**Background**

A university lab studies how simple machines behave as a group. It needs tiny tracked robots with mandibles that roam a tabletop arena, find "food", pick it up and signal to each other. Many must share one table, so each has to be very small. The lab needs 12 robots a year.

**Goals**

- Travel at 130 to 180 mm/s on two independently driven tracks, and turn on the spot.
- Grip a foil ball about 7 mm across, weighing 0.2 g, and lift it clear of the floor.
- Recognise foil by electrical contact.
- Feel obstacles across a front at least 70 mm wide, tell left from right, and report a touch within 5 mm of travel.
- Sense light and infrared messages from all four sides.
- Send messages all round to 150 mm, and to one neighbour ahead at 25 mm.
- Notice when the robot is tilted.
- Run for 20 minutes on a rechargeable 2.4 V supply, drawing 0.55 W on the move.

**Constraints**

- Body at most 60 mm long, 40 mm wide and 40 mm high. Anything that only feels for obstacles may reach further.
- Mass at most 40 g.
- The arena is indoors, dry and flat. Its floor is conductive and held at 0 V, and food lies on it.
- The lab's charging plug has three pins at 2.54 mm pitch. Its programming lead has three at 1.27 mm.
- The maker is a small instrument workshop with manual and CNC machining, plastic printing, laser cutting, sheet and wire forming, resin casting, bench soldering and adhesive work. Outside firms supply circuit boards, plating, heat treatment, moulded and cast parts, and catalogue components for electronics and model making.

## Design

## What the arena asks

The robot weighs about 33.5 g, or 0.33 N, so travel loads are small. Turning on the spot is the worst regular case. At a floor friction of 0.8 the scrubbing moment is 0.8 × 0.33 N × 21.8 mm / 4 = 1.4 N·mm. Over tracks 28.4 mm apart that is 0.05 N per track, or 0.25 mN·m at the sprocket. The food weighs 0.002 N.

The hard limits are the 40 mm width and the number of sensors, contacts and motors that must share it.

## Three motors between two chains

| Question | Chosen | Alternative | Why it loses |
|---|---|---|---|
| Frame | Circuit boards soldered into a box | 1 mm side plates inside the boards | Fits at 37.6 mm wide, but adds mass, and the boards are still needed |
| Track motors | Crosswise, one above the other | Crosswise, end to end | 2 × 12 + 2 × 0.8 + 2 × 9.9 = 45.4 mm wide |
| Grip and lift | One winch, one thread | A motor for each | The fourth motor's free space is behind the rear axle; 1.8 g there moves the centre of mass 0.4 mm back |
| Battery | High, over the tail | Low, between the gear boards | The pack is 14.4 mm wide and the gap 14.2 mm; it would also displace the motors |

The gear boards' inner faces are 14.2 mm apart, enough for a 6 × 12 mm motor. The track motors stack between floor and main board with 0.1 mm between them, 0.2 mm above and 0.75 mm below. The winch motor lies behind them.

The main board carries the light and infrared sensors and the motor drivers. The processor sits above it on two pin headers, and the deck above that on nine soldered posts. The right gear board rises at the rear to hold the winch and support the battery.

## From 17,200 rpm to walking pace

Three stages of 10:39 give 59.3:1 and 290 rpm. Ten chain pitches of 3.117 mm per turn make 151 mm/s. Two stages would give 587 mm/s, crossing the whole message range in a quarter of a second.

All three trains use the same bought servo gears. A track has 3.5 mN·m in continuous use against the 0.25 needed, and 12.4 at stall. At stall the output tooth carries 12.4 / 4.875 = 2.5 N. With a form factor of 0.3 that is about 31 MPa on a 1.1 mm face, below the yield of acetal (about 65 MPa) and of moist nylon (about 40 MPa).

Gears and sprockets run directly on fixed steel axles, 1.00 mm bore on 0.96 mm journal. Each gear board's axle and motor holes are drilled in one setting, because the gear centres depend on them.

The chain has 24 links: seven along each run and five round each sprocket. With the axles exactly seven pitches apart it needs no tensioner. Sprocket teeth reach 0.04 mm past the chain plates and bite on the floor. Chain pull at stall is 12.4 / 5.04 = 2.5 N. If a track jams against the floor while driving forward, both runs pull on the rear axle with 5 N together, which bends it to about 400 MPa at its shoulder.

## One thread grips, then lifts

The thread runs from a 4.8 mm drum to a knot, where it splits. Both branches pass through an eye on the deck, then through an eye and a guide on each side to the jaw roots. The jaws hang on PET strips 0.075 mm thick. These sit on a folded PET trunk, 0.125 mm thick and 12 mm wide. The trunk's section is 12 × 0.125³ / (2 × 2 × 0.075³) = 14 times as stiff as the two strips together, so the jaws close before the trunk has risen much, and further winding lifts it.

Closing takes about 0.14 N of thread pull and a 10° lift about 0.3 N, before friction. The winch gives 3.5 / 2.6 = 1.35 N continuously.

The pulley turns 38° between two contact wires and winds 1.7 mm of thread. A grounded pin touches a wire and the motor is braked. If it runs on, the pin meets the end of a slot in the gear board after another 11°. A stall at full drive presses it there with 12.4 / 2.4 = 5.2 N: about 11 MPa on the board, where FR4 takes over 200, and about 320 MPa of bending in the pin, whose steel yields at about 900 if bought hardened and tempered.

The jaws' lower teeth stand 2.0 to 2.6 mm above the floor, below the centre of a 7 mm ball.

## Touch, messages and current

Each whisker runs through a wire loop with 0.1 mm of gap on its outer side. About 0.01 N at the ball closes it. At the jaw tips the whiskers stand 27 mm apart, and an obstacle between them would meet the jaws first. So a sprung brow wire reaches in from each side, 10.4 mm above the floor, where food lifted by 1.8 mm passes 1.6 mm below it. It has a loop of its own, with the 0.1 mm gap on the inner side; about 0.04 N at its tip closes it after 0.4 mm of travel. Each brow wire shares the lines of the whisker on its side. Foil lying on the grounded floor grounds a jaw or the contact between them. A sprung feeler grounds the robot.

Four photoresistors and four infrared receivers face the four sides. A beacon stands on the battery and a second emitter points ahead. A ball switch reports tilt.

The motors run from the cells, and a step-up converter makes 5 V for the logic. With all three motors stalled the robot draws 1.2 A through a 2 A switch. The resettable fuse holds only 0.75 A, so its trip time must be checked against the longest stall. Most signals cross between boards through soldered corners, posts and headers. Loose leads serve the motors, beacon, charging socket, left jaw and centre contact. The right jaw has a conductive film strap, which is softer than its flexure.

## Pieces for twelve robots a year

Nothing here repays a mould, so the gears and chain are bought and the rest is cut, turned or bent.

| Pieces | Material | Process and what it asks |
|---|---|---|
| Six boards | FR4, 0.8 mm | Routed and drilled; relieved inside corners |
| Axles, stop pin | 42CrMo4, nickel plated | Turned; plating takes solder |
| Sprockets, idler | Acetal | Turned, teeth milled |
| Pulley; spool | Brass; polycarbonate | Turned and drilled |
| Caps, retainers, discs | PA6 | Turned; pressed on knurled necks |
| Trunk, flexures, strap | PET film | Laser cut, hot formed |
| Jaws, food contact | Nickel silver, 0.1 mm | Laser cut; jaws folded |
| Whiskers, brow wires, position wires | Spring steel | Bent, tinned for soldering |
| Feeler, wiper, bump loops | Phosphor bronze | Bent |
| Eyes, guides, posts, drive pins | Nickel silver | Eyes and guides bent; the rest cut or turned |

Motors, cells, switch, sockets, sensors, emitters, inductor, headers, shim and whisker beads are also bought.

## Building and repairing it

1. Join the processor board to the main board.
2. Fit stub axles, motors and pinions to the gear boards while each motor's tail can still rest on an anvil.
3. Join the gear boards on the wheel axles and add the main board.
4. Add pulley axle, wiper and position wires, then the front board.
5. Solder sensors, posts and deck, then seat the battery.
6. Slide on gears, sprockets and retainers; close the chains; glue on the spool.
7. Glue on the mandibles, thread them, and set the wire gaps.
8. Add socket and beacon, then hot glue.

Gears and chains come off from outside once the retainers are pulled, except at the right rear, where the glued spool overlaps the wheel and is in the way. The battery needs a soldering iron and softened glue.

## Against the brief

| Target | Verdict |
|---|---|
| 130–180 mm/s, turn on the spot | Speed not shown: 151 mm/s unloaded, but 12.4 × (1 − 130 / 151) = 1.7 mN·m per track brings it down to 130, so the drag of gears and chains must be measured before release. Turning met by calculation: it needs 0.25 of 3.5 mN·m |
| Grip and lift a 7 mm, 0.2 g ball | To be tested; estimated grip 0.02–0.06 N, lift 0.6–1.8 mm |
| Recognise foil | To be tested |
| 70 mm feeling width, left from right | Missed low in the middle: the whiskers span 85 mm, the brow wires reach into the 27 mm between them at the jaw tips, and left and right have separate contacts. But an obstacle in there that is lower than 10.4 mm, or thin enough to pass the 2 mm between the brow wires' tips, meets the jaws or their trunk first and is felt only if it is grounded metal. If the lab's arena will hold any of other material, release waits for another answer, which the model does not have. Before release the brow wires must also be tested to report a touch within 5 mm |
| Touch within 5 mm | Met by calculation for the whiskers if their gaps are set to 0.1 mm: about 2.5 mm; a 0.2 mm gap would use up all 5 |
| Light and infrared from four sides | Met in layout: one of each per side; infrared reception with the step-up converter running is to be tested |
| Send to 150 mm and 25 mm | To be tested |
| Notice tilt | Not shown: a tilt switch is fitted, but the model doesn't give its trip angle, which must be settled with the lab |
| 20 minutes | To be tested; 110 mAh / 250 mA, with 15% lost in the converter, gives 26 minutes nominal, less at this discharge rate |
| 0.55 W | Missed by calculation: 0.07 A × 5 V + 2 × 40 mA × 2.4 V = 0.54 W before the converter's loss, and about 0.60 W with it. The 5 V load must be cut before release |
| 60 × 40 × 40 mm | Met: about 54 × 35.6 × 35 mm |
| 40 g | Met: 33.5 g |
| Charging and programming pitches | Met: 2.54 and 1.27 mm |
| 12 a year | Met: no tooling beyond hand fixtures |

The trade-offs I accept:

- **Rearing.** The high rear battery leaves the centre of mass an estimated 3.6 mm ahead of the rear axle and 16.7 mm up. The nose lifts at 3.6 / 16.7 = 0.22 g, so the software must ramp every start, and every stop from reverse.
- **Ground clearance.** The lower motor clears the floor by 0.75 mm, so the arena must stay flat and clean. The brief promises only flat; the lab has yet to confirm the rest.
- **Small food.** A 5 mm ball is probably too small to hold.
- **Jams.** The winch has no clutch or current sensing. If the load is held down, full drive would pull the thread with 12.4 / 2.6 = 4.8 N and bend an eye. A time limit in the software spares only the motor, as the pull builds up within a normal stroke. So the software must also pulse the winch motor at 3.5 / 12.4 = 28% of full drive, which holds a stall to about 1.35 N; that the eyes stand this and the food still lifts is to be tested before release.

design.py (build123d, millimetres) builds the pieces and their assembly, and ends with product, the parts list, where each made piece names the folder of its shop programs. Its other words: bodies: what moves as one, the first standing still; joins: how the copies of a body hold; joints: a tree, each at 0 in the pose drawn; stops: copies that meet at the end of a range; couples: gears, screws, belts and cables; rolls: how it runs on the floor; cables: drawn only; order: each copy with the way it comes from, and how far; show: about six seconds of the product at work; along: threaded on before the wire is fixed; slings: cloth or cord fast to two bodies; bends: pressed aside as the other moves; in_place: wound, tied or threaded where it sits; yearly: how many are made in a year; spec: the ratings, loads, sizes and flows of such a product; drives: what moves each axis; tools: tool points with their payload. Part 1 of 2:

FILE: design.py
"""The Ant: a tracked swarm microrobot with mandibles, whose frame is its circuit boards. The tail is +x, the left side -y."""
from math import acos, asin, atan, atan2, cos, degrees, dist, hypot, pi, radians, sin, sqrt, tan

from build123d import *


# ---------------------------------------------------------------- boards
PCB = 0.8
RELIEF = 0.5  # the router's radius in inside corners
MAIN_FRONT, MAIN_LENGTH, MAIN_HALF, MAIN_Z = -12.7, 31.8, 12.7, 13.0
MAIN_REAR, MAIN_TOP = MAIN_FRONT + MAIN_LENGTH, MAIN_Z + PCB
THREAD_NOTCH = (-6.5, 8.8)  # the thread drops past the right front corner
DECK_FRONT, DECK_REAR, DECK_HALF, DECK_Z = -11.2, 11.8, 10.8, 17.8
DECK_TOP = DECK_Z + PCB
CPU_X, CPU_LENGTH, CPU_WIDTH = -0.8, 17.6, 18.4
HEADER_PINS, HEADER_PITCH, HEADER_SPAN, HEADER_HEIGHT = 17, 1.0, 15.8, 1.3
JOINT_ROOM = 0.9  # radius of the notches that clear a solder joint on the next board
CPU_Z = MAIN_TOP + HEADER_HEIGHT
SIDE_Y, SIDE_REAR, SIDE_BOTTOM, SIDE_CORNER = 7.9, 13.9, 1.6, 2.0  # the gear boards' outer faces
TAB_X, TAB_WIDTH, SLOT_WIDTH = (-3.5, 3.0), 2.4, 1.0  # coppered tabs, soldered into plated slots
FRONT_X, FRONT_HALF, FRONT_BOTTOM = -12.4, 9.7, 2.6
FRONT_BACK = FRONT_X + PCB
FRONT_TAB_Z, TAB_PLAY = 9.8, 0.1
SLOT_LENGTH = TAB_WIDTH - 2 * TAB_PLAY + SLOT_WIDTH
WINCH_FRONT, WINCH_REAR, WINCH_FOOT, WINCH_CORNER = 9.0, 21.0, 8.0, 1.0  # here the right gear board rises to carry the winch and the battery
WINCH_NOTCH = (WINCH_FRONT - 2 * TAB_PLAY, SIDE_Y - PCB)
DECK_NOTCH = (WINCH_NOTCH[0], 6.5)
PIN_D, PIN_HOLE = 0.4, 0.5  # header pins and leads
POST_D, POST_HOLE = 0.5, 0.6  # nine posts bear 10 N across the deck at 180 MPa
WIRE_D, WIRE_HOLE = 0.3, 0.4  # whiskers, loops and feeler
POSTS = {"TILT": (-10.2, -9.8), "BAT": (8.6, -9.8), "CHARGE": (9.9, -9.8), "SER": (-5.4, 9.7), "SCK": (-1.2, 9.7), "BEACON": (6.0, 9.7),
         "LATCH": (10.6, 4.5), "+5V": (10.6, 2.5), "GND": (10.6, 0.5)}

# ---------------------------------------------------------------- gear trains: spare gears of a micro servo, three stages of 10:39, in all 59.3:1
MODULE, FINE = 0.25, 0.2  # the finer one is that of the motor's stage
PRESSURE, SHIFT, BACKLASH = 20, 0.4, 0.02
PINION_TEETH, WHEEL_TEETH = 10, 39
MOTOR_STAGE, STAGE = (module * (PINION_TEETH + WHEEL_TEETH) / 2 for module in (FINE, MODULE))
RATIO = (WHEEL_TEETH / PINION_TEETH) ** 3
MOTOR_RPM = 17200
# Heights along the axles count from the outer face of the gear board.
FLANGE, FLANGE_D = 0.2, 2.0  # a stub axle's flange lies on that face and is its gear's thrust face; all axles are soldered on the inner face only
END_PLAY, HUB_PLAY = 0.05, 0.1  # at each end of a gear, and of a sprocket, where the board's thickness counts too
TAIL_AT, TAIL_D = FLANGE + END_PLAY, 1.95
FIRST_AT, SECOND_AT, OUTPUT_AT = 0.35, 1.3, 2.3
FIRST_WIDTH, SECOND_WIDTH, OUTPUT_WIDTH = 0.75, 0.8, 1.1
OUTPUT_END = OUTPUT_AT + OUTPUT_WIDTH  # the pinions end here too
MOTOR_PINION_WIDTH = 0.9
BORE = 1.0  # of gears and wheels; also the axles' holes in the boards, which are drilled at once and left unplated
SOLDER_PLAY, RUN_PLAY, GLUE_PLAY = 0.02, 0.04, 0.05  # with all play taken up, the teeth's contact ratio is 1.2
SPACER_D, AXLE_TAIL = 1.5, 0.4  # a wheel axle's thick middle spaces the gear boards
SEAT_FIT, KNURL_FIT = 0.05, 0.01  # gear seats, and knurled necks before their crests are raised
GEAR_NECK_D, WHEEL_NECK_D = 0.6, 0.8  # a retainer is pressed home on its neck's shoulder, flush with the axle's end
OUTPUT_BORE, BOSS_D = 2.5, 3.8
RECESS_D, RECESS_DEPTH = 7.0, 0.5
RETAINER_D, RETAINER_LENGTH = 1.8, 0.6
DISC_D, DISC_WIDTH = 7.0, 2.0  # between the sprockets a nylon disc keeps the first gear on and the chain's runs apart
DRIVE_PIN_D, DRIVE_PIN_LENGTH, DRIVE_PIN_KNURL, DRIVE_PIN_R = 0.8, 3.0, 1.8, 2.4
LEAD_IN = 0.1
MOTOR_D, MOTOR_LENGTH, MOTOR_BOSS_D, MOTOR_SHAFT_D, MOTOR_LEAD_R = 6.0, 12.0, 2.0, 0.8, 1.6  # 6 x 12 pager motor
MOTOR_ANGLES = {"left": 135, "right": 212, "pulley": 157}  # seen from the first gear; all three lie between the wheel axles, the track motors one over the other
SECOND_RISE = 6.5  # the second axle's joint clears both track motors
LEADS_AT, LEAD_PITCH = {"left": (-0.9, 11.0), "right": (-2.8, 3.3)}, 1.6  # a track motor's leads are soldered into the far gear board, outside the first wheel's teeth

# ---------------------------------------------------------------- tracks: 0.1227 inch miniature chain on ten teeth
CHAIN_PITCH, SPROCKET_TEETH, RUN_LINKS = 3.117, 10, 7
PITCH_R = CHAIN_PITCH / 2 / sin(pi / SPROCKET_TEETH)
AXLE_Z, FRONT_AXLE_X = 6.35, -9.9
WHEELBASE = RUN_LINKS * CHAIN_PITCH
LINK_R, BARREL_D, CHAIN_GAP, CHAIN_PLATE = 1.27, 1.5, 1.5, 0.6  # plates 0.1 inch high
CHAIN_AT, TOOTH_WIDTH, SEAT_R = 6.3, 1.2, 0.78
SPROCKET_D = 2 * AXLE_Z  # the teeth reach through to the chain's back, and bite on the floor with it
HUB_D, HUB_END, POCKET_D, POCKET_AT = 6.6, 8.6, 2.5, 7.0
IDLER_AT = OUTPUT_END + END_PLAY  # the right rear wheel shares its axle with the winch's first gear
RING_D, RING_LENGTH = 2.4, 1.8
WHEEL_AXLE_END = POCKET_AT + HUB_PLAY + RING_LENGTH
CAP_D, CAP_RIM, CAP_END, CAP_SLOT, CAP_SLOT_DEPTH, CAP_SLOT_ANGLE = 6.2, 0.6, 9.9, 1.0, 0.5, 55

# ---------------------------------------------------------------- mandible drive
PULLEY_AT = (18.4, 14.7)
DRUM_D, DRUM_AT, SPOOL_BORE, SPIGOT_END = 4.8, 4.5, 3.0, 7.0
CHEEK_D, CHEEK_AT, CHEEK_WIDTH = 11.0, 8.9, 0.5  # the spool's translucent disc, outside the right track
THREAD_AT, KNOT_ANGLE = 5.2, 0  # the thread's end is glued into a cross hole of the drum
PULLEY_TURN, PULLEY_PIN_ANGLE = 38, 175  # from the open to the closed contact it winds 1.7 of thread
# A contact brakes the motor, which runs on 8 degrees from full speed. Behind that the pin meets the end of its slot in the board: 5.2 N at a stall at full drive, 320 MPa in the pin
OVERRUN, STOP_PIN_AT, STOP_SLOT_WIDTH = 11, -0.7, 1.0
STOP_ANGLES = (PULLEY_PIN_ANGLE + OVERRUN, PULLEY_PIN_ANGLE - PULLEY_TURN - OVERRUN)
CONTACT_D, CONTACT_HOLE, CONTACT_ROOT_R = 0.2, 0.3, 5.3  # at the slot's end a position wire bears 0.28 N and 1020 MPa
CONTACT_ANGLE = degrees(asin((DRIVE_PIN_D + KNURL_FIT + CONTACT_D) / 2 / DRIVE_PIN_R))
CONTACT_ANGLES = (PULLEY_PIN_ANGLE + CONTACT_ANGLE, PULLEY_PIN_ANGLE - PULLEY_TURN - CONTACT_ANGLE)
THREAD_D = 0.4

# ---------------------------------------------------------------- mandibles and whiskers
FILM, FOLD_R = 0.1, 0.2
TRUNK_FILM = 0.125  # stiff, so that the jaws have closed on the food before the trunk has lifted 5 degrees
LIP_X, TRUNK_Z, LIP_TOP, TRUNK_HALF = -14.0, 2.4, 5.0, 6.0
JAW_LENGTH, JAW_Z, JAW_HEIGHT, JAW_SPLAY, JAW_LAP = 8.6, 2.5, 2.3, 5, 1.5  # each blade is glued on the left face of its flexure
JAW_RISE = {"left": 0.3, "right": 0.8}  # of the lower edge, from root to tip
FLEXURE_FILM, FLEXURE_Z, FLEXURE_HEIGHT, FLEXURE_TOE, FLEXURE_FOOT, FLEXURE_FREE = 0.075, 3.75, 2.0, 2.8, 2.9, 2.2
FLEXURE_PRELOAD = 4  # folded so many degrees further open than the thread holds it
FLEXURE = [("FEED", FLEXURE_FOOT), ("BEND", 90 - JAW_SPLAY, FOLD_R + FLEXURE_FILM / 2), ("FEED", FLEXURE_FREE + JAW_LAP)]
JAW_TEETH, JAW_TOOTH_PITCH, JAW_TOOTH, JAW_RAKE, JAW_LEDGE = 3, 1.75, 0.9, 0.3, 0.15  # on the left jaw's upper edge
LOW_TEETH, LOW_PITCH, LOW_TOOTH, LOW_FOLD = 3, 2.2, 0.8, 72  # on both lower edges
LEVER_WIDTH, LEVER_FOOT, LEVER_REACH = 1.0, 1.6, 1.3  # the hindmost tooth of each upper edge has the thread's hole
LUG_WIDTH, LUG_REACH = 1.6, 2.0  # at the right jaw's root, under the strap's foot
STRAP_FILM, STRAP_WIDTH, STRAP_TAB, STRAP_FOOT = 0.05, 1.6, 1.4, 1.0  # the right jaw's lead
STRAP_LEAN, STRAP_KNEE_R, STRAP_BOW, STRAP_BOW_R, STRAP_HEEL_R = 40, 1.0, 31, 12, 0.5  # bowed, so that it folds as the jaw closes and lifts
JAW_SWING, LIFT_SWING = 42, 20
SENSOR_WIDTH, SENSOR_HEIGHT, SENSOR_CORNER = 4.0, 1.6, 0.5  # the food contact between the jaws
WHISKER_Y, WHISKER_Z, BALL_D = 8.9, 5.2, 6.0
CRANK, CRANK_R, CRANK_AT = 2.4, 0.6, 0.3  # the root is cranked and soldered along the board, so that it can't turn
WHISKER = [("FEED", PCB + CRANK_AT - CRANK_R), ("BEND", 90, CRANK_R), ("FEED", CRANK - 2 * CRANK_R), ("TURN", 180), ("BEND", 90, CRANK_R), ("FEED", 7.2),
           ("TURN", 180), ("BEND", 71, 4), ("FEED", 29.7)]
LOOP_R, LOOP_RISE, LOOP_BEND, LOOP_REACH = 0.65, 0.9, 0.5, 7.7
LOOP = [("FEED", LOOP_REACH), ("BEND", 90, LOOP_BEND), ("FEED", LOOP_RISE), ("TURN", 90), ("BEND", 145, LOOP_R), ("BEND", 145, LOOP_R)]  # an eye is curled in two strokes
LOOP_DROP = hypot(LOOP_R, LOOP_RISE + LOOP_BEND)
BUMP_GAP = 0.1  # the whisker stands near the outer side of its loop: 2.5 of travel and 0.01 N at the ball close it
LOOP_Y = WHISKER_Y - (LOOP_R - WIRE_D - BUMP_GAP)
WHISKER_RANGE = [degrees(gap / (LOOP_REACH + LOOP_BEND - PCB)) for gap in (BUMP_GAP - 2 * (LOOP_R - WIRE_D), BUMP_GAP)]
BROW_Y, BROW_Z = 8.8, 10.6  # the brow wires feel between the whiskers, above the lifted food; their tips stand 2 apart
BROW = [("FEED", 9.4), ("BEND", 50, 3), ("FEED", 8.8)]
BROW_LOOP_Y = BROW_Y + (LOOP_R - WIRE_D - BUMP_GAP)  # an obstacle bends them inward, so they stand near the inner side of their loops
EYE_R, EYE_Y, EYE_Z, EYE_REACH = 0.7, 7.2, 7.0, 2.0
EYE = [("FEED", EYE_REACH), ("BEND", 145, EYE_R), ("BEND", 145, EYE_R)]
GUIDE_R, GUIDE_Y, GUIDE_Z, GUIDE_REACH = 0.5, 5.0, 6.0, 1.55  # they turn the pull along the jaws, which would else roll instead of closing
GUIDE = [("FEED", GUIDE_REACH), ("BEND", 145, GUIDE_R), ("BEND", 145, GUIDE_R)]
TOP_EYE_AT, TOP_EYE_RISE, TOP_EYE_BEND, TOP_EYE_REACH = (-10.0, 9.7), 1.6, 0.6, 2.0
TOP_EYE = [("FEED", TOP_EYE_RISE), ("BEND", 90, TOP_EYE_BEND), ("FEED", TOP_EYE_REACH), ("TURN", -90), ("BEND", 145, EYE_R), ("BEND", 145, EYE_R)]
# The floor feeler trails between the tracks; it is long enough to be pressed flat without taking a set
FEELER_AT, FEELER_Z, FEELER_ANGLE, FEELER_R = (3.0, 0), 3.6, 16, 1.0
FEELER_LEG = (FEELER_Z - WIRE_D / 2 - 2 * FEELER_R * (1 - cos(radians(FEELER_ANGLE)))) / sin(radians(FEELER_ANGLE))
FEELER = [("FEED", MAIN_TOP - FEELER_Z - FEELER_R), ("BEND", 90, FEELER_R), ("FEED", 1.0), ("TURN", 180), ("BEND", FEELER_ANGLE, FEELER_R), ("FEED", FEELER_LEG),
          ("TURN", 180), ("BEND", 50, FEELER_R), ("FEED", 1.0)]
POSITION_WIRE = [("FEED", 1.9), ("BEND", 90, 0.8), ("FEED", 2.9)]  # it twists as well as bends
WIPER_KNEE, WIPER_PAST = 20, 0.4  # it rubs on the pulley's stem and grounds it
WIPER = [("FEED", 1.0), ("BEND", 90, 0.6), ("FEED", 0.6), ("TURN", -90), ("BEND", WIPER_KNEE, 1.0), ("FEED", 3.6)]
JAW_LEADS = {"FOOD_L": (-5.0, 7.8), "FOOD_C": (-0.8, 7.6)}  # y and z of their holes in the front board

# ---------------------------------------------------------------- supply, sensors and fittings
BATTERY_AT, BATTERY_Z = (17.5, -0.3), 19.9
CELL_R, CELL_SPAN, CELL_HEIGHT, CELL_BUTTON_R, CELL_BUTTON, SLEEVE = 7.0, 10.4, 5.25, 5.8, 0.25, 0.2
BATTERY_TOP = BATTERY_Z + 2 * CELL_HEIGHT
BATTERY_FRONT, BATTERY_REAR = BATTERY_AT[0] - CELL_R - SLEEVE, BATTERY_AT[0] + CELL_R + SLEEVE
STRIP, TAB_Y, PLUS_TAB_WIDTH, MINUS_TAB_WIDTH, MINUS_TAB_Y = 0.1, -3.0, 6.0, 2.4, -3.4
SWITCH_AT, SWITCH_SIZE, SWITCH_LUG, SWITCH_PINS, LEVER_THROW = (7.7, -4.1, 24.6), (5.0, 5.0, 8.0), (0.4, 1.6, 1.6), 2.54, 20
SOCKET_AT, SOCKET_PITCH, SOCKET_HEIGHT = (BATTERY_REAR + 1.27, -2.4, 29.6), 2.54, 3.0
TILT_AT, TILT_D, TILT_FLANGE, TILT_HEIGHT, TILT_PINS = (-1.5, -8.0), 5.4, 6.2, 4.2, 2.54
BEACON_AT, EMITTER_D, EMITTER_PINS = (15.4, 0), 3.2, 1.4
BEACON_LEADS = [(-2.0, -0.9), (-0.6, -1.9)]
TAG_Y, TAG_HEIGHT = 3.5, 4.2
INDUCTOR_AT, INDUCTOR_D, INDUCTOR_HEIGHT, INDUCTOR_PINS = (15.6, -8.4), 7.0, 5.8, 3.5
BEAD, BEAD_FROM, BEAD_TO, BED_R = 1.8, 16.2, 19.8, 2.2  # the battery is glued down on the right gear board and on the inductor
WELD_AT, WELD_PITCH, WELD_D, EAR_AT, EAR_R = 9.8, 3.0, 1.2, (2.4, 4.4), 2.4  # on the plus tab
PORT_X, PORT_PITCH = 16.3, 1.27
CHARGE_HOLES = {"PLUG": (18.3, -5.5), "GND": (18.3, -11.6)}
MOTOR_PADS = {"MP_A": (9.4, -5.8), "MP_B": (11.0, -5.8)}  # the pulley motor's, underneath
RECEIVER_PITCH, LDR_PITCH, LDR_RISE, FOOT = 1.27, 2.54, 1.7, (0.4, 2.4)
RECEIVERS = [(MAIN_FRONT, -1.0, -90), (3.2, -MAIN_HALF, 0), (3.2, MAIN_HALF, 180), (MAIN_REAR, 3.0, 90)]
LDRS = [(MAIN_FRONT, -7.4, -90), (-3.6, -MAIN_HALF, 0), (-3.6, MAIN_HALF, 180), (MAIN_REAR, -2.5, 90)]


def polar(centre, radius, angle):
    return (centre[0] + radius * cos(radians(angle)), centre[1] + radius * sin(radians(angle)))


def bearing(a, b):
    return degrees(atan2(b[1] - a[1], b[0] - a[0]))


# Axle centres (x, z) of each train: output, second, first, motor
FRONT_AXLE, REAR_AXLE = (FRONT_AXLE_X, AXLE_Z), (FRONT_AXLE_X + WHEELBASE, AXLE_Z)
SECOND_AXLE = polar(FRONT_AXLE, STAGE, SECOND_RISE)
FIRST_AXLE = polar(SECOND_AXLE, STAGE, -SECOND_RISE)
LIFT_SECOND = polar(PULLEY_AT, STAGE, bearing(PULLEY_AT, REAR_AXLE) + degrees(acos(dist(PULLEY_AT, REAR_AXLE) / 2 / STAGE)))
GEAR_AXLES = {"left": (FRONT_AXLE, SECOND_AXLE, FIRST_AXLE), "right": (FRONT_AXLE, SECOND_AXLE, FIRST_AXLE), "pulley": (PULLEY_AT, LIFT_SECOND, REAR_AXLE)}
TRAINS = {train: (*axles, polar(axles[2], MOTOR_STAGE, MOTOR_ANGLES[train])) for train, axles in GEAR_AXLES.items()}
TRAIN_FACE = {"left": -SIDE_Y, "right": SIDE_Y, "pulley": SIDE_Y}
OUTPUT_ANGLE = {"left": 90, "right": 90, "pulley": PULLEY_PIN_ANGLE}
MOTOR_LEADS = {train: [(TRAINS[train][3][0] + side * MOTOR_LEAD_R, TRAINS[train][3][1]) for side in (-1, 1)] for train in TRAINS}
LEAD_HOLES = {train: [(x + side * LEAD_PITCH / 2, z) for side in (-1, 1)] for train, (x, z) in LEADS_AT.items()}
MAIN_SLOTS = {side: [(x, side * (SIDE_Y - PCB / 2)) for x in TAB_X] for side in (-1, 1)}
FRONT_SLOTS = [(side * (SIDE_Y - PCB / 2), FRONT_TAB_Z) for side in (-1, 1)]
INDUCTOR_HOLES = [polar(INDUCTOR_AT, side * INDUCTOR_PINS / 2, 45) for side in (-1, 1)]
HEADER_HOLES = [(CPU_X + row * HEADER_SPAN / 2, (k - (HEADER_PINS - 1) / 2) * HEADER_PITCH) for row in (-1, 1) for k in range(HEADER_PINS)]
TILT_HOLES = [(TILT_AT[0] + side * TILT_PINS / 2, TILT_AT[1]) for side in (-1, 1)]
SWITCH_HOLES = [(SWITCH_AT[0], SWITCH_AT[1] + side * SWITCH_PINS / 2) for side in (-1, 1)]
CONTACT_HOLES = [polar(PULLEY_AT, CONTACT_ROOT_R, angle) for angle in CONTACT_ANGLES]
WHISKER_HOLES = [(side * (WHISKER_Y - CRANK), WHISKER_Z) for side in (-1, 1)]
BROW_HOLES = [(side * BROW_Y, BROW_Z) for side in (-1, 1)]
LOOP_HOLES = [(side * y, z - LOOP_DROP) for y, z in ((LOOP_Y, WHISKER_Z), (BROW_LOOP_Y, BROW_Z)) for side in (-1, 1)]  # the whiskers', then the brow wires'
EYE_HOLES = [(side * (EYE_Y - EYE_R), EYE_Z) for side in (-1, 1)]
GUIDE_HOLES = [(side * GUIDE_Y, GUIDE_Z + GUIDE_R) for side in (-1, 1)]
LOW, CORNER = (Align.CENTER, Align.CENTER, Align.MIN), (Align.MIN, Align.MIN)


# ---------------------------------------------------------------- shapes that several pieces share
def gear_outline(module, teeth, shift):
    """Involute teeth, the first one on +x."""
    pitch = module * teeth / 2
    base, tip, root = pitch * cos(radians(PRESSURE)), pitch + module * (shift + 1), pitch + module * (shift - 1.25)
    involute = lambda r: tan(acos(min(base / r, 1))) - acos(min(base / r, 1))
    thickness = module * (pi / 2 + 2 * shift * tan(radians(PRESSURE))) - BACKLASH
    half = lambda r: degrees(thickness / 2 / pitch + involute(pitch) - involute(r))
    start, step, at = max(base, root), 360 / teeth, lambda r, angle: polar((0, 0), r, angle)
    with BuildLine() as tooth:
        for side in (-1, 1):
            ThreePointArc(*[at(r, side * half(r)) for r in (start, (start + tip) / 2, tip)])
            if root < start:
                Line(at(root, side * half(start)), at(start, side * half(start)))
        ThreePointArc(at(tip, -half(tip)), at(tip, 0), at(tip, half(tip)))
        ThreePointArc(at(root, half(start)), at(root, step / 2), at(root, step - half(start)))
    return Face(Wire([edge.rotate(Axis.Z, k * step) for k in range(teeth) for edge in tooth.edges()]))


def sprocket_tooth(seat):
    """One pitch from a tooth's tip through the seat on +x to the next tip: its corner points and the centres of its arcs."""
    pins = [polar((0, 0), PITCH_R, k * 360 / SPROCKET_TEETH) for k in (-1, 0, 1)]
    flank, tip = CHAIN_PITCH - SEAT_R, SPROCKET_D / 2
    corner = polar((0, 0), tip, 360 / SPROCKET_TEETH - degrees(acos((tip ** 2 + PITCH_R ** 2 - flank ** 2) / (2 * tip * PITCH_R))))
    top = polar(pins[2], CHAIN_PITCH - seat, bearing(pins[2], corner))
    return pins, polar(pins[1], seat, bearing(pins[1], pins[2])), top


def wire_path(steps):
    """A bent wire's centre line. It starts along +x and bends toward +y until a TURN rolls it."""
    at, heading, toward, edges = Vector(), Vector(1, 0, 0), Vector(0, 1, 0), []
    for word, size, *radius in steps:
        if word == "FEED":
            edges.append(Edge.make_line(at, at + heading * size))
        elif word == "TURN":
            toward = toward.rotate(Axis((0, 0, 0), heading), size)
        else:
            centre, about = at + toward * radius[0], Axis((0, 0, 0), heading.cross(toward))
            edges.append(Edge.make_three_point_arc(*[centre - toward.rotate(about, size * part) * radius[0] for part in (0, 0.5, 1)]))
            heading, toward = heading.rotate(about, size), toward.rotate(about, size)
        at = edges[-1] @ 1
    return Wire(edges)


def wiper_at(x, z):
    """The wiper stands out from the board at x, z and runs upward."""
    return Location(Plane((x, SIDE_Y - PCB, z), (0, 1, 0), Vector(0, 1, 0).cross(Vector(sin(radians(WIPER_KNEE)), 0, cos(radians(WIPER_KNEE))))))


WIPER_REACH = (wiper_at(0, 0) * wire_path(WIPER)) @ 1
WIPER_HOLE = (PULLEY_AT[0] + (TAIL_D + CONTACT_D) / 2 - WIPER_REACH.X, PULLEY_AT[1] + WIPER_PAST - WIPER_REACH.Z)


def bent_wire(steps, diameter):
    path = wire_path(steps)
    with BuildPart() as wire:
        with BuildSketch(Plane.YZ):
            Circle(diameter / 2)
        sweep(path=path)
    return wire.part


def bent_strip(steps, film, width):
    """A strip of film along such a path; its width lies along z."""
    path = wire_path(steps)
    with BuildPart() as strip:
        with BuildSketch(Plane.YZ):
            Rectangle(film, width)
        sweep(path=path)
    return strip.part


def rod(diameter, length):
    with BuildPart() as pin:
        Cylinder(diameter / 2, length, align=LOW)
        chamfer(pin.edges().filter_by(GeomType.CIRCLE), LEAD_IN)
    return pin.part


def turned(profile):
    """A round piece from its half section (radius, z)."""
    with BuildPart() as piece:
        with BuildSketch(Plane.XZ):
            Polygon(*profile, align=None)
        revolve(axis=Axis.Z)
    return piece.part


def oval(section):
    """A half section in the XZ plane, carried round a cell's oval outline."""
    with BuildPart() as piece:
        for turn in (0, 180):
            face, end = section.rotate(Axis.Z, turn), Vector(0, CELL_SPAN / 2).rotate(Axis.Z, turn)
            extrude(face, CELL_SPAN / 2, both=True)
            revolve(face.translate(end), Axis(end, (0, 0, 1)), 180)
    return piece.part


def drilled_board(outline, holes):
    """holes: pairs of a diameter and its places."""
    with BuildPart() as board:
        extrude(outline, PCB, dir=(0, 0, 1))
        for diameter, places in holes:
            with Locations(*places):
                Cylinder(diameter / 2, PCB, align=LOW, mode=Mode.SUBTRACT)
    return board.part


# ---------------------------------------------------------------- boards
def make_main_board():
    with BuildSketch() as outline:
        with Locations((MAIN_FRONT, -MAIN_HALF)):
            Rectangle(MAIN_LENGTH, 2 * MAIN_HALF, align=CORNER)
        with Locations((THREAD_NOTCH[0] - 10, THREAD_NOTCH[1])):
            RectangleRounded(10, 10, 2 * RELIEF, align=CORNER, mode=Mode.SUBTRACT)
        with Locations(WINCH_NOTCH):
            Rectangle(20, 10, align=CORNER, mode=Mode.SUBTRACT)
            with Locations((RELIEF / sqrt(2), RELIEF / sqrt(2))):
                Circle(RELIEF + 0.05, mode=Mode.SUBTRACT)
        with Locations((CONTACT_HOLES[0][0], WINCH_NOTCH[1])):
            Circle(JOINT_ROOM, mode=Mode.SUBTRACT)
        with Locations(*MAIN_SLOTS[-1], *MAIN_SLOTS[1]):
            SlotOverall(SLOT_LENGTH, SLOT_WIDTH, mode=Mode.SUBTRACT)
    return drilled_board(outline.sketch, [(PIN_HOLE, [*HEADER_HOLES, *CHARGE_HOLES.values(), *INDUCTOR_HOLES]), (POST_HOLE, POSTS.values()), (WIRE_HOLE, [FEELER_AT])])


def make_deck_board():
    with BuildSketch() as outline:
        with Locations((DECK_FRONT, -DECK_HALF)):
            Rectangle(DECK_REAR - DECK_FRONT, 2 * DECK_HALF, align=CORNER)
        with Locations(DECK_NOTCH):
            RectangleRounded(10, 10, 2 * RELIEF, align=CORNER, mode=Mode.SUBTRACT)
    return drilled_board(outline.sketch, [(POST_HOLE, POSTS.values()), (PIN_HOLE, [TOP_EYE_AT, *TILT_HOLES, *SWITCH_HOLES, *BEACON_LEADS])])


def make_processor_board():
    with BuildSketch() as outline:
        with Locations((CPU_X, 0)):
            Rectangle(CPU_LENGTH, CPU_WIDTH)
    return drilled_board(outline.sketch, [(PIN_HOLE, HEADER_HOLES)])


def train_holes(*trains):
    """A gear board's axles and its motors' pilots."""
    axles = sorted({REAR_AXLE, *[axle for train in trains for axle in GEAR_AXLES[train]]})
    return [(BORE, axles), (MOTOR_BOSS_D + GLUE_PLAY, [TRAINS[train][3] for train in trains])]


def gear_board(tail, radii, holes, stop_slot=False):
    """Drawn in the robot's x and z. tail: its corners from the lower edge round to the upper one; radii: those that are rounded, by their number."""
    with BuildSketch() as outline:
        Polygon((FRONT_BACK, SIDE_BOTTOM), *tail, (FRONT_BACK, MAIN_Z), align=None)
        for k, radius in radii.items():
            fillet(outline.vertices().sort_by_distance((*tail[k], 0))[0], radius)
        with Locations(*[(x, MAIN_Z) for x in TAB_X]):
            Rectangle(TAB_WIDTH, 2 * PCB)
            with GridLocations(TAB_WIDTH + 2 * RELIEF, 0, 2, 1):
                Circle(RELIEF, mode=Mode.SUBTRACT)
        with Locations((FRONT_BACK, FRONT_TAB_Z)):
            Rectangle(2 * PCB, TAB_WIDTH)
            with GridLocations(0, TAB_WIDTH + 2 * RELIEF, 1, 2):
                Circle(RELIEF, mode=Mode.SUBTRACT)
        with Locations(*[(CPU_X + row * HEADER_SPAN / 2, MAIN_Z + 0.2) for row in (-1, 1)]):
            Circle(JOINT_ROOM, mode=Mode.SUBTRACT)
        if stop_slot:
            short = degrees((STOP_SLOT_WIDTH - DRIVE_PIN_D - KNURL_FIT) / 2 / DRIVE_PIN_R)
            SlotArc(CenterArc(PULLEY_AT, DRIVE_PIN_R, STOP_ANGLES[1] + short, STOP_ANGLES[0] - STOP_ANGLES[1] - 2 * short, mode=Mode.PRIVATE), STOP_SLOT_WIDTH, mode=Mode.SUBTRACT)
            with Locations((WINCH_FRONT - RELIEF / sqrt(2), MAIN_Z + RELIEF / sqrt(2))):
                Circle(RELIEF + 0.05, mode=Mode.SUBTRACT)
    return drilled_board(outline.sketch, holes)


def make_left_gear_board():
    """It carries the left motor and takes the right one's leads."""
    return gear_board([(SIDE_REAR, SIDE_BOTTOM), (SIDE_REAR, MAIN_Z)], {0: SIDE_CORNER}, train_holes("left") + [(PIN_HOLE, LEAD_HOLES["right"])])


def make_right_gear_board():
    """It carries the right motor and the whole winch, and the battery lies on its top edge."""
    tail = [(SIDE_REAR, SIDE_BOTTOM), (WINCH_REAR, WINCH_FOOT), (WINCH_REAR, BATTERY_Z), (WINCH_FRONT, BATTERY_Z), (WINCH_FRONT, MAIN_Z)]
    holes = train_holes("right", "pulley") + [(PIN_HOLE, LEAD_HOLES["left"]), (CONTACT_HOLE, [*CONTACT_HOLES, WIPER_HOLE])]
    return gear_board(tail, {0: SIDE_CORNER, 1: SIDE_CORNER, 2: WINCH_CORNER}, holes, stop_slot=True)


def make_front_board():
    """Drawn in the robot's y and z."""
    with BuildSketch() as outline:
        with Locations((-FRONT_HALF, FRONT_BOTTOM)):
            Rectangle(2 * FRONT_HALF, MAIN_Z - FRONT_BOTTOM, align=CORNER)
        with Locations(*FRONT_SLOTS):
            SlotOverall(SLOT_LENGTH, SLOT_WIDTH, rotation=90, mode=Mode.SUBTRACT)
    return drilled_board(outline.sketch, [(WIRE_HOLE, [*LOOP_HOLES, *BROW_HOLES, *GUIDE_HOLES]), (PIN_HOLE, [*WHISKER_HOLES, *EYE_HOLES, *JAW_LEADS.values()])])


# ---------------------------------------------------------------- axles, gears and wheels
POST_LENGTH, STOP_PIN_LENGTH = DECK_TOP - MAIN_Z, DRUM_AT - LEAD_IN - STOP_PIN_AT
# Stub axles: the height at which the running gear ends, neck and its length
STUBS = {"Stub axle": (OUTPUT_END, GEAR_NECK_D, RETAINER_LENGTH), "Disc axle": (OUTPUT_END, WHEEL_NECK_D, DISC_WIDTH), "Pulley axle": (SPIGOT_END, WHEEL_NECK_D, RING_LENGTH)}


def journal(diameter, start, end, neck, seat):
    """Outside of an axle from its tip down: the knurled neck, the retainer's shoulder at end, and the journal back to start."""
    r = (neck + KNURL_FIT) / 2
    return [(r - LEAD_IN, end + seat), (r, end + seat - LEAD_IN), (r, end), (diameter / 2, end), (diameter / 2, start)]


def stub_profile(end, neck, seat):
    """z = 0 is the board's outer face."""
    spigot = (BORE - SOLDER_PLAY) / 2
    return [*journal(BORE - RUN_PLAY, FLANGE, end + END_PLAY, neck, seat), (FLANGE_D / 2, FLANGE), (FLANGE_D / 2, 0), (spigot, 0), (spigot, -PCB - AXLE_TAIL)]


def stub(name):
    profile = stub_profile(*STUBS[name])
    return turned([(0, profile[0][1]), *profile, (0, profile[-1][1])][::-1])


# One half of a wheel axle; z = 0 is the robot's middle
WHEEL_AXLE = [*journal(BORE - RUN_PLAY, SIDE_Y - PCB, SIDE_Y + POCKET_AT + HUB_PLAY, WHEEL_NECK_D, RING_LENGTH), (SPACER_D / 2, SIDE_Y - PCB)]
WHEEL_AXLE_LENGTH = 2 * (SIDE_Y + WHEEL_AXLE_END)


def make_wheel_axle():
    half = WHEEL_AXLE_LENGTH / 2
    return turned([(0, 0), *[(r, half - z) for r, z in WHEEL_AXLE], *[(r, half + z) for r, z in WHEEL_AXLE[::-1]], (0, 2 * half)])


def make_stub_axle():
    return stub("Stub axle")


def make_disc_axle():
    return stub("Disc axle")


def make_pulley_axle():
    return stub("Pulley axle")


def make_stop_pin():
    """Knurled from its top, where it pins the output gear to the pulley. Its shank works the position wires and runs in the board's slot."""
    return rod(DRIVE_PIN_D + KNURL_FIT, STOP_PIN_LENGTH)


def make_drive_pin():
    """Knurled from its top, where it sits in the gear."""
    return rod(DRIVE_PIN_D + KNURL_FIT, DRIVE_PIN_LENGTH)


def make_post():
    return rod(POST_D, POST_LENGTH)


def make_motor_pinion():
    teeth = gear_outline(FINE, PINION_TEETH, SHIFT)
    with BuildPart() as pinion:
        extrude(teeth, MOTOR_PINION_WIDTH, dir=(0, 0, 1))
        Cylinder((MOTOR_SHAFT_D - KNURL_FIT) / 2, MOTOR_PINION_WIDTH, align=LOW, mode=Mode.SUBTRACT)
    return pinion.part


def cluster(module, wheel_at, width):
    """A wheel and its pinion in one moulding, on a thrust nose."""
    wheel, pinion = gear_outline(module, WHEEL_TEETH, -SHIFT), gear_outline(MODULE, PINION_TEETH, SHIFT)
    with BuildPart() as gear:
        with BuildSketch(Plane.XY.offset(TAIL_AT)):
            Circle(TAIL_D / 2)
        extrude(amount=wheel_at - TAIL_AT)
        extrude(wheel.moved(Location((0, 0, wheel_at))), width, dir=(0, 0, 1))
        extrude(pinion.moved(Location((0, 0, wheel_at + width))), OUTPUT_END - wheel_at - width, dir=(0, 0, 1))
        Cylinder(BORE / 2, OUTPUT_END, align=LOW, mode=Mode.SUBTRACT)
    return gear.part


def make_first_gear():
    return cluster(FINE, FIRST_AT, FIRST_WIDTH)


def make_second_gear():
    return cluster(MODULE, SECOND_AT, SECOND_WIDTH)


def make_output_gear():
    """Rim and boss stand on a thin web, which has the hole of the servo's stop pin."""
    teeth = gear_outline(MODULE, WHEEL_TEETH, -SHIFT)
    with BuildPart() as gear:
        extrude(teeth, OUTPUT_WIDTH, dir=(0, 0, 1))
        with BuildSketch():
            Circle(RECESS_D / 2)
            Circle(BOSS_D / 2, mode=Mode.SUBTRACT)
        extrude(amount=RECESS_DEPTH, mode=Mode.SUBTRACT)
        Cylinder(OUTPUT_BORE / 2, OUTPUT_WIDTH, align=LOW, mode=Mode.SUBTRACT)
        with Locations((DRIVE_PIN_R, 0)):
            Cylinder(DRIVE_PIN_D / 2, OUTPUT_WIDTH, align=LOW, mode=Mode.SUBTRACT)
    return gear.part


def hub_stem(start):
    """Outside of the stem that sprocket and pulley share: a tail, the output gear's seat and its shoulder."""
    seat = (OUTPUT_BORE + SEAT_FIT) / 2
    return [(TAIL_D / 2, start), (TAIL_D / 2, OUTPUT_AT), (seat - LEAD_IN, OUTPUT_AT), (seat, OUTPUT_AT + LEAD_IN), (seat, OUTPUT_END), (HUB_D / 2, OUTPUT_END)]


HUB_STEM, PULLEY_STEM, IDLER_STEM = hub_stem(HUB_PLAY), hub_stem(TAIL_AT), [(HUB_D / 2, IDLER_AT)]
SPIGOT_R = (SPOOL_BORE - GLUE_PLAY) / 2
PULLEY_SPIGOT = [(SPIGOT_R - LEAD_IN, SPIGOT_END), (SPIGOT_R, SPIGOT_END - 3 * LEAD_IN), (SPIGOT_R, DRUM_AT), (HUB_D / 2, DRUM_AT)]
SPOOL = [(DRUM_D / 2, DRUM_AT), (DRUM_D / 2, CHEEK_AT), (CHEEK_D / 2, CHEEK_AT)]
SPROCKET_PIN_DEPTH = DRIVE_PIN_LENGTH - OUTPUT_WIDTH + RECESS_DEPTH


def chain_wheel(stem):
    pins, heel, top = sprocket_tooth(SEAT_R)
    flip, step = lambda p: (p[0], -p[1]), 360 / SPROCKET_TEETH
    hub = turned([(BORE / 2, stem[0][1]), *stem, (HUB_D / 2, HUB_END), (POCKET_D / 2, HUB_END), (POCKET_D / 2, POCKET_AT), (BORE / 2, POCKET_AT)])
    with BuildLine() as pitch:
        RadiusArc(flip(top), flip(heel), SEAT_R - CHAIN_PITCH)
        ThreePointArc(flip(heel), (PITCH_R - SEAT_R, 0), heel)
        RadiusArc(heel, top, SEAT_R - CHAIN_PITCH)
        RadiusArc(top, polar((0, 0), SPROCKET_D / 2, step - bearing((0, 0), top)), -SPROCKET_D / 2)
    with BuildPart() as wheel:
        with BuildSketch(Plane.XY.offset(CHAIN_AT)):
            make_face([edge.rotate(Axis.Z, k * step) for k in range(SPROCKET_TEETH) for edge in pitch.edges()])
            Circle(HUB_D / 4, mode=Mode.SUBTRACT)
        extrude(amount=TOOTH_WIDTH / 2, both=True)
        add(hub)
    return wheel.part


def make_sprocket():
    wheel = chain_wheel(HUB_STEM)
    with BuildPart() as sprocket:
        add(wheel)
        with Locations((DRIVE_PIN_R, 0, OUTPUT_END)):
            Cylinder(DRIVE_PIN_D / 2, SPROCKET_PIN_DEPTH, align=LOW, mode=Mode.SUBTRACT)
    return sprocket.part


def make_idler():
    return chain_wheel(IDLER_STEM)


def make_pulley():
    """The winch's hub: it takes the output gear on one end and the spool on the other, and grounds the stop pin"""
    blank = turned([(BORE / 2, TAIL_AT), *PULLEY_STEM, *PULLEY_SPIGOT[::-1], (BORE / 2, SPIGOT_END)])
    with BuildPart() as pulley:
        add(blank)
        with Locations((DRIVE_PIN_R, 0, OUTPUT_END)):
            Cylinder(DRIVE_PIN_D / 2, DRUM_AT - OUTPUT_END, align=LOW, mode=Mode.SUBTRACT)
    return pulley.part


def make_spool():
    """The thread's drum and its thin outer cheek."""
    end = CHEEK_AT + CHEEK_WIDTH
    blank = turned([(SPOOL_BORE / 2, DRUM_AT), *SPOOL, (CHEEK_D / 2, end), (SPOOL_BORE / 2, end)])
    with BuildPart() as spool:
        add(blank)
        with Locations(Plane((0, 0, THREAD_AT), z_dir=(1, 0, 0))):
            Cylinder(PIN_HOLE / 2, DRUM_D, align=LOW, mode=Mode.SUBTRACT)
    return spool.part


def ring(outside, bore, length):
    with BuildPart() as retainer:
        Cylinder(outside / 2, length, align=LOW)
        Cylinder(bore / 2, length, align=LOW, mode=Mode.SUBTRACT)
    return retainer.part


def make_gear_retainer():
    return ring(RETAINER_D, GEAR_NECK_D, RETAINER_LENGTH)


def make_guide_disc():
    return ring(DISC_D, WHEEL_NECK_D, DISC_WIDTH)


def make_shim():
    return ring(FLANGE_D, BORE, FLANGE)


def make_wheel_retainer():
    return ring(RING_D, WHEEL_NECK_D, RING_LENGTH)


CAP_FOOT, CAP_BRIM = POCKET_AT + HUB_PLAY, HUB_END + HUB_PLAY + END_PLAY
CAP_CROWN = CAP_END - CAP_BRIM - CAP_RIM
CAP_DOME_R = ((CAP_D / 2) ** 2 + CAP_CROWN ** 2) / (2 * CAP_CROWN)


def make_hub_cap():
    bore = WHEEL_NECK_D / 2
    with BuildPart() as cap:
        with BuildSketch(Plane.XZ):
            with BuildLine():
                Polyline((0, CAP_END), (0, WHEEL_AXLE_END), (bore, WHEEL_AXLE_END), (bore, CAP_FOOT), (RING_D / 2, CAP_FOOT), (RING_D / 2, CAP_BRIM),
                         (CAP_D / 2, CAP_BRIM), (CAP_D / 2, CAP_BRIM + CAP_RIM))
                RadiusArc((CAP_D / 2, CAP_BRIM + CAP_RIM), (0, CAP_END), -CAP_DOME_R)
            make_face()
        revolve(axis=Axis.Z)
        with Locations((0, 0, CAP_END - CAP_SLOT_DEPTH)):
            Box(2 * CAP_D, CAP_SLOT, 1, align=LOW, mode=Mode.SUBTRACT)
    return cap.part


def make_chain():
    """24 cranked links, closed round two sprockets; the front one's centre is the origin."""
    half, step = SPROCKET_TEETH // 2, 360 / SPROCKET_TEETH
    pins = [polar((0, 0), PITCH_R, 90 + k * step) for k in range(half)] + [(k * CHAIN_PITCH, -PITCH_R) for k in range(RUN_LINKS)]
    pins += [(WHEELBASE - x, -y) for x, y in pins]
    with BuildPart() as link:
        with BuildSketch(Plane.XY.offset(CHAIN_GAP / 2)):
            Circle(LINK_R - 0.1)
            Rectangle(0.6 * CHAIN_PITCH, 1.5 * LINK_R, align=(Align.MIN, Align.CENTER))
        extrude(amount=CHAIN_PLATE)
        with BuildSketch(Plane.XY.offset(CHAIN_GAP / 2 + CHAIN_PLATE)):
            with Locations((CHAIN_PITCH, 0)):
                Circle(LINK_R)
                Rectangle(0.52 * CHAIN_PITCH, 1.6 * LINK_R, align=(Align.MAX, Align.CENTER))
                Circle(BARREL_D / 2, mode=Mode.SUBTRACT)
        extrude(amount=CHAIN_PLATE)
        Cylinder(BARREL_D / 2, CHAIN_GAP / 2, align=LOW)
        Cylinder(0.5, CHAIN_GAP / 2 + 2 * CHAIN_PLATE, align=LOW)
        mirror(about=Plane.XY)
    with BuildPart() as chain:
        with Locations(*[Location(a, bearing(a, b)) for a, b in zip(pins, pins[1:] + pins[:1])]):
            add(link.part)
    return chain.part


def make_motor_case():
    """Its face is z = 0 and its shaft points to +z."""
    with BuildPart() as case:
        Cylinder(MOTOR_D / 2, MOTOR_LENGTH, align=(Align.CENTER, Align.CENTER, Align.MAX))
        chamfer(case.edges().filter_by(GeomType.CIRCLE), 0.2)
        Cylinder(MOTOR_BOSS_D / 2, PCB - 0.1, align=LOW)
        with Locations((0, 0, -4)):
            Cylinder((MOTOR_SHAFT_D + GLUE_PLAY) / 2, 6, align=LOW, mode=Mode.SUBTRACT)
    return case.part


def make_motor_shaft():
    with BuildPart() as shaft:
        with Locations((0, 0, -3.95)):
            Cylinder(MOTOR_SHAFT_D / 2, 3.95 + PCB + TAIL_AT + MOTOR_PINION_WIDTH, align=LOW)
        chamfer(shaft.edges().sort_by(Axis.Z)[-1], LEAD_IN)
    return shaft.part


# ---------------------------------------------------------------- mandibles
TRUNK_DEPTH, FOLD = FRONT_X - LIP_X, FOLD_R + FILM
LIP_FACE = LIP_X - TRUNK_FILM


def make_mandible_frame():
    """A folded film. The lip lies on z = 0 with y up, and the trunk runs back under it to its root."""
    with BuildPart() as frame:
        with BuildSketch(Plane.YZ):
            with Locations((TRUNK_Z, -TRUNK_DEPTH)):
                RectangleRounded(10, TRUNK_DEPTH + TRUNK_FILM, FOLD_R + TRUNK_FILM, align=CORNER)
            with Locations((TRUNK_Z + TRUNK_FILM, TRUNK_FILM - TRUNK_DEPTH)):
                RectangleRounded(10, TRUNK_DEPTH - TRUNK_FILM, FOLD_R, align=CORNER, mode=Mode.SUBTRACT)
            with Locations((LIP_TOP, -5)):
                Rectangle(10, 10, align=CORNER, mode=Mode.SUBTRACT)
        extrude(amount=TRUNK_HALF, both=True)
    return frame.part


def make_jaw_flexure():
    return bent_strip(FLEXURE, FLEXURE_FILM, FLEXURE_HEIGHT)


def upper_comb(jaw):
    """Outline of the upper flange, as x along the jaw and the height above its fold: the thread's lever, and on the left jaw the teeth."""
    lever = LEVER_REACH - FOLD + LEVER_WIDTH / 2
    points = [(0, 0), (0, lever), (LEVER_WIDTH, lever), (LEVER_FOOT, JAW_LEDGE)]
    for k in range(JAW_TEETH if jaw == "left" else 0):
        points += [(LEVER_FOOT + k * JAW_TOOTH_PITCH + JAW_RAKE, JAW_LEDGE + JAW_TOOTH), (LEVER_FOOT + (k + 1) * JAW_TOOTH_PITCH, JAW_LEDGE)]
    return points + [(points[-1][0], 0)]

def lower_comb(jaw):
    """Outline of the lower flange, likewise: on the right jaw the strap's lug, and the teeth."""
    points = [(0, 0), *([(0, LUG_REACH), (LUG_WIDTH, LUG_REACH)] if jaw == "right" else [(0, JAW_LEDGE)]), (LUG_WIDTH, JAW_LEDGE)]
    for k in range(LOW_TEETH):
        points += [(LUG_WIDTH + (k + 0.6) * LOW_PITCH, JAW_LEDGE + LOW_TOOTH), (LUG_WIDTH + (k + 1) * LOW_PITCH, JAW_LEDGE)]
    return points + [(points[-1][0], 0)]


def blade_front(jaw):
    """The blade's corners from its lower edge to the end of its upper flange: the left one ends in a point, the right one square."""
    return [(JAW_LENGTH, JAW_RISE[jaw]), *[(JAW_LENGTH, JAW_HEIGHT)] * (jaw == "right"), (upper_comb(jaw)[-1][0], JAW_HEIGHT)]


def jaw_taper(jaw):
    return degrees(atan(JAW_RISE[jaw] / JAW_LENGTH))


def lower_flange(jaw):
    """The inner face of the lower flange."""
    outward = Vector(0, -sin(radians(LOW_FOLD)), -cos(radians(LOW_FOLD)))
    return Plane(Rot(0, 0, jaw_taper(jaw)) * Plane(Vector(0, 0, FOLD) + outward * FOLD_R, (1, 0, 0), outward).location)


def blade(jaw):
    """It lies on z = 0 from its root at x = 0, and a flange is folded up from each edge."""
    upper, lower, edge = upper_comb(jaw), lower_comb(jaw), Vector(1, 0).rotate(Axis.Z, jaw_taper(jaw))
    with BuildPart() as sheet:
        with BuildSketch():
            Polygon((0, 0), *blade_front(jaw), (0, JAW_HEIGHT), align=None)
        extrude(amount=FILM)
        with BuildSketch(Plane.YZ):
            with Locations((JAW_HEIGHT, FOLD)):
                Circle(FOLD)
                Circle(FOLD_R, mode=Mode.SUBTRACT)
                Rectangle(1, 1, align=(Align.MIN, Align.MAX), mode=Mode.INTERSECT)
        extrude(amount=upper[-1][0])
        with BuildSketch(Plane((0, JAW_HEIGHT + FOLD, FOLD), (1, 0, 0), (0, -1, 0))):
            Polygon(*upper[::-1], align=None)
            with Locations((LEVER_WIDTH / 2, LEVER_REACH - FOLD)):
                Circle(PIN_HOLE / 2, mode=Mode.SUBTRACT)
        extrude(amount=FILM)
        with BuildSketch(Plane((0, 0, 0), edge, edge.cross(Vector(0, 0, 1)))):
            Rectangle(lower[-1][0], FILM, align=CORNER)
        revolve(axis=Axis((0, 0, FOLD), -edge), revolution_arc=LOW_FOLD)
        with BuildSketch(lower_flange(jaw)):
            Polygon(*lower[::-1], align=None)
        extrude(amount=FILM)
    return sheet.part


def make_left_jaw():
    return blade("left")


def make_right_jaw():
    shape = blade("right")
    with BuildPart() as jaw:
        mirror(shape, about=Plane.YZ)
    return jaw.part


def wire_at(start, heading, toward):
    return Location(Plane(start, heading, Vector(heading).cross(Vector(toward))))


def flexure_at(side):
    return wire_at((LIP_FACE - FLEXURE_FILM / 2, side * FLEXURE_TOE, FLEXURE_Z), (0, side, 0), (-1, 0, 0))


def jaw_at(side):
    path = flexure_at(side) * wire_path(FLEXURE)
    ahead = path % 1
    inward = Vector(0, 0, side).cross(ahead)
    root = path @ 1 - ahead * JAW_LAP + inward * (side * FLEXURE_FILM / 2 - FILM * (side < 0)) + Vector(0, 0, JAW_Z - FLEXURE_Z)
    return Location(Plane(root, ahead * -side, inward))


def on_jaw(side, x, y, z):
    """A point of a blade, in the robot's frame."""
    return (jaw_at(side) * Location((-side * x, y, z))).position


def on_lug(x, reach, above):
    return on_jaw(1, *lower_flange("right").from_local_coords((x, reach, -above)))


# The strap leans in a plane in which its tab lies flat on the front board and its foot flat on the lug
STRAP_TOE, LUG_UP = on_lug(STRAP_FOOT, LUG_REACH - STRAP_WIDTH / 2, STRAP_FILM / 2), on_lug(0, 0, 1) - on_lug(0, 0, 0)
STRAP_DOWN = -Vector(0, LUG_UP.Y, LUG_UP.Z).normalized()


def strap_steps(run):
    heel = 90 + degrees(asin(LUG_UP.X)) - STRAP_LEAN + STRAP_BOW
    return [("FEED", STRAP_TAB), ("BEND", STRAP_LEAN, STRAP_KNEE_R), ("FEED", run), ("TURN", 180), ("BEND", STRAP_BOW, STRAP_BOW_R), ("FEED", run),
            ("TURN", 180), ("BEND", heel, STRAP_HEEL_R), ("FEED", STRAP_FOOT)]


STRAP_GAIN = sin(radians(STRAP_LEAN)) + sin(radians(STRAP_LEAN - STRAP_BOW))  # how much further forward it reaches for a millimetre more of both straight runs
STRAP = strap_steps(1 + (FRONT_X - STRAP_FILM / 2 - STRAP_TOE.X - (wire_path(strap_steps(1)) @ 1).Y) / STRAP_GAIN)
STRAP_END = wire_path(STRAP) @ 1
STRAP_TOP = STRAP_TOE - STRAP_DOWN * STRAP_END.X + Vector(STRAP_END.Y, 0, 0)


def make_jaw_strap():
    """The right jaw's lead: translucent film with a conductive back, glued with silver epoxy at both ends."""
    return bent_strip(STRAP, STRAP_FILM, STRAP_WIDTH)


def make_food_contact():
    with BuildPart() as contact:
        with BuildSketch():
            RectangleRounded(SENSOR_WIDTH, SENSOR_HEIGHT, SENSOR_CORNER)
        extrude(amount=FILM)
    return contact.part


def make_whisker():
    return bent_wire(WHISKER, WIRE_D)


def make_brow_wire():
    return bent_wire(BROW, WIRE_D)


def make_bump_loop():
    return bent_wire(LOOP, WIRE_D)


def make_thread_eye():
    return bent_wire(EYE, PIN_D)


def make_thread_guide():
    return bent_wire(GUIDE, WIRE_D)


def make_top_eye():
    return bent_wire(TOP_EYE, PIN_D)


def make_feeler():
    return bent_wire(FEELER, WIRE_D)


def make_position_wire():
    return bent_wire(POSITION_WIRE, CONTACT_D)


def make_wiper():
    return bent_wire(WIPER, CONTACT_D)


def make_whisker_ball():
    with BuildPart() as ball:
        Sphere(BALL_D / 2)
        Cylinder(WIRE_HOLE / 2, BALL_D, align=LOW, mode=Mode.SUBTRACT)
    return ball.part


# ---------------------------------------------------------------- battery pack
CELL_RIM_R, CELL_BELT = 6.3, (1.2, 2.3)


def make_cells():
    """Two oval button cells, each with its crimped belt, welded one on the other."""
    with BuildPart() as cells:
        with BuildSketch():
            SlotCenterToCenter(CELL_SPAN, 2 * CELL_BUTTON_R, rotation=90)
        extrude(amount=2 * CELL_HEIGHT)
        for foot in (0, CELL_HEIGHT):
            for radius, z in ((CELL_RIM_R, CELL_BUTTON), (CELL_R, CELL_BELT[0]), (CELL_R, CELL_BELT[1]), (CELL_RIM_R, CELL_BELT[1] + 1), (CELL_RIM_R, CELL_HEIGHT - CELL_BUTTON)):
                with BuildSketch(Plane.XY.offset(foot + z)):
                    SlotCenterToCenter(CELL_SPAN, 2 * radius, rotation=90)
            loft(ruled=True)
    return cells.part


def sleeve_section(solid=False):
    """The sleeve shrinks into the waists between the cells' belts."""
    low, high, belt = CELL_BUTTON, 2 * CELL_HEIGHT - CELL_BUTTON, sum(CELL_BELT) / 2
    waist, bulge = CELL_RIM_R + SLEEVE, CELL_R + SLEEVE
    with BuildSketch(Plane.XZ) as section:
        with BuildLine():
            Spline((waist, low - SLEEVE), (bulge, belt), (waist + 0.15, belt + CELL_HEIGHT / 2), (bulge, belt + CELL_HEIGHT), (waist + 0.03, high - 0.9), (waist - 0.15, high + SLEEVE),
                   tangents=[(1, 0.7), (0, 1), (0, 1), (0, 1), (0, 1), (-1, 1)])
            inside = [(0, high + SLEEVE), (0, low - SLEEVE)] if solid else [
                (CELL_BUTTON_R + 0.05, high + SLEEVE), (CELL_BUTTON_R + 0.05, high), (CELL_RIM_R, high),
                *[point for z in (CELL_HEIGHT, 0) for point in ((CELL_RIM_R, z + CELL_BELT[1] + 1), (CELL_R, z + CELL_BELT[1]), (CELL_R, z + CELL_BELT[0]), (CELL_RIM_R, z + low))],
                (CELL_BUTTON_R + 0.05, low), (CELL_BUTTON_R + 0.05, low - SLEEVE)]
            Polyline((waist - 0.15, high + SLEEVE), *inside, (waist, low - SLEEVE))
        make_face()
    return section.sketch.faces()[0]


def make_sleeve():
    return oval(sleeve_section())


def cell_tab(width, length, drop, foot):
    """A strip that runs from x = length to x = 0 on z = 0, and bends down there."""
    with BuildPart() as tab:
        with BuildSketch(Plane.XZ):
            Polygon((length, 0), (length, STRIP), (-STRIP, STRIP), *([(-STRIP, STRIP - drop), (-foot, STRIP - drop), (-foot, -drop)] if foot else [(-STRIP, -drop)]), (0, -drop), (0, 0), align=None)
        extrude(amount=width / 2, both=True)
    return tab.part


def make_plus_tab():
    """It has a round ear beside the beacon, the dimples of two spot welds, and a bead of solder over the switch's lug."""
    strip = cell_tab(PLUS_TAB_WIDTH, 12.0, 1.9, 0)
    with BuildPart() as tab:
        add(strip)
        with BuildSketch():
            with Locations((EAR_AT[0], EAR_AT[1] / 2 + 1)):
                SlotCenterToCenter(EAR_AT[1], 2 * EAR_R, rotation=90)
        extrude(amount=STRIP)
        with Locations((WELD_AT, 0, STRIP / 2)):
            with GridLocations(0, WELD_PITCH, 1, 2):
                Cone(WELD_D / 4, WELD_D / 2, STRIP / 2, align=LOW, mode=Mode.SUBTRACT)
        with Locations((-0.7, 0, -0.6)):
            Sphere(1.0)
        with Locations((-STRIP, 0, SWITCH_AT[2] + SWITCH_SIZE[2] / 2 - BATTERY_TOP)):
            Box(*SWITCH_LUG, align=(Align.MAX, Align.CENTER, Align.MIN), mode=Mode.SUBTRACT)
    return tab.part


def make_minus_tab():
    return cell_tab(MINUS_TAB_WIDTH, 3.4, BATTERY_Z - STRIP - DECK_TOP, 1.4)


# ---------------------------------------------------------------- bought electric parts
LEVER_PIVOT = -SWITCH_SIZE[1] / 2 - 0.6


def make_switch_body():
    """Sub-miniature toggle: the common lug on top, two pins below, the bush toward -y."""
    width, depth, height = SWITCH_SIZE
    with BuildPart() as body:
        Box(width, depth, height)
        chamfer(body.edges().filter_by(Axis.Z), 0.2)
        with Locations(Plane.XZ.offset(depth / 2)):
            Cylinder(1.7, 1.3, align=LOW)
            Cone(0.95, 1.25, 1.3, align=LOW, mode=Mode.SUBTRACT)
        with Locations((0, LEVER_PIVOT, 0)):
            Sphere(1.15, mode=Mode.SUBTRACT)
        with Locations((BATTERY_FRONT - STRIP - SWITCH_AT[0], TAB_Y - SWITCH_AT[1], height / 2)):
            Box(*SWITCH_LUG, align=(Align.MAX, Align.CENTER, Align.MIN))
        with Locations(*[(0, side * SWITCH_PINS / 2, DECK_Z - SWITCH_AT[2]) for side in (-1, 1)]):
            Cylinder(PIN_D / 2, SWITCH_AT[2] - DECK_Z - height / 2, align=LOW)
    return body.part


def make_switch_lever():
    with BuildPart() as lever:
        with BuildSketch(Plane.XZ):
            Polygon((0, 0), (0.65, 0), (0.65, 1.2), (1.0, 1.8), (1.0, 4.6), (0, 4.6), align=None)
        revolve(axis=Axis.Z)
        fillet(lever.edges().filter_by(GeomType.CIRCLE).sort_by(Axis.Z)[-1], 0.6)
        Sphere(1.1)
    return lever.part
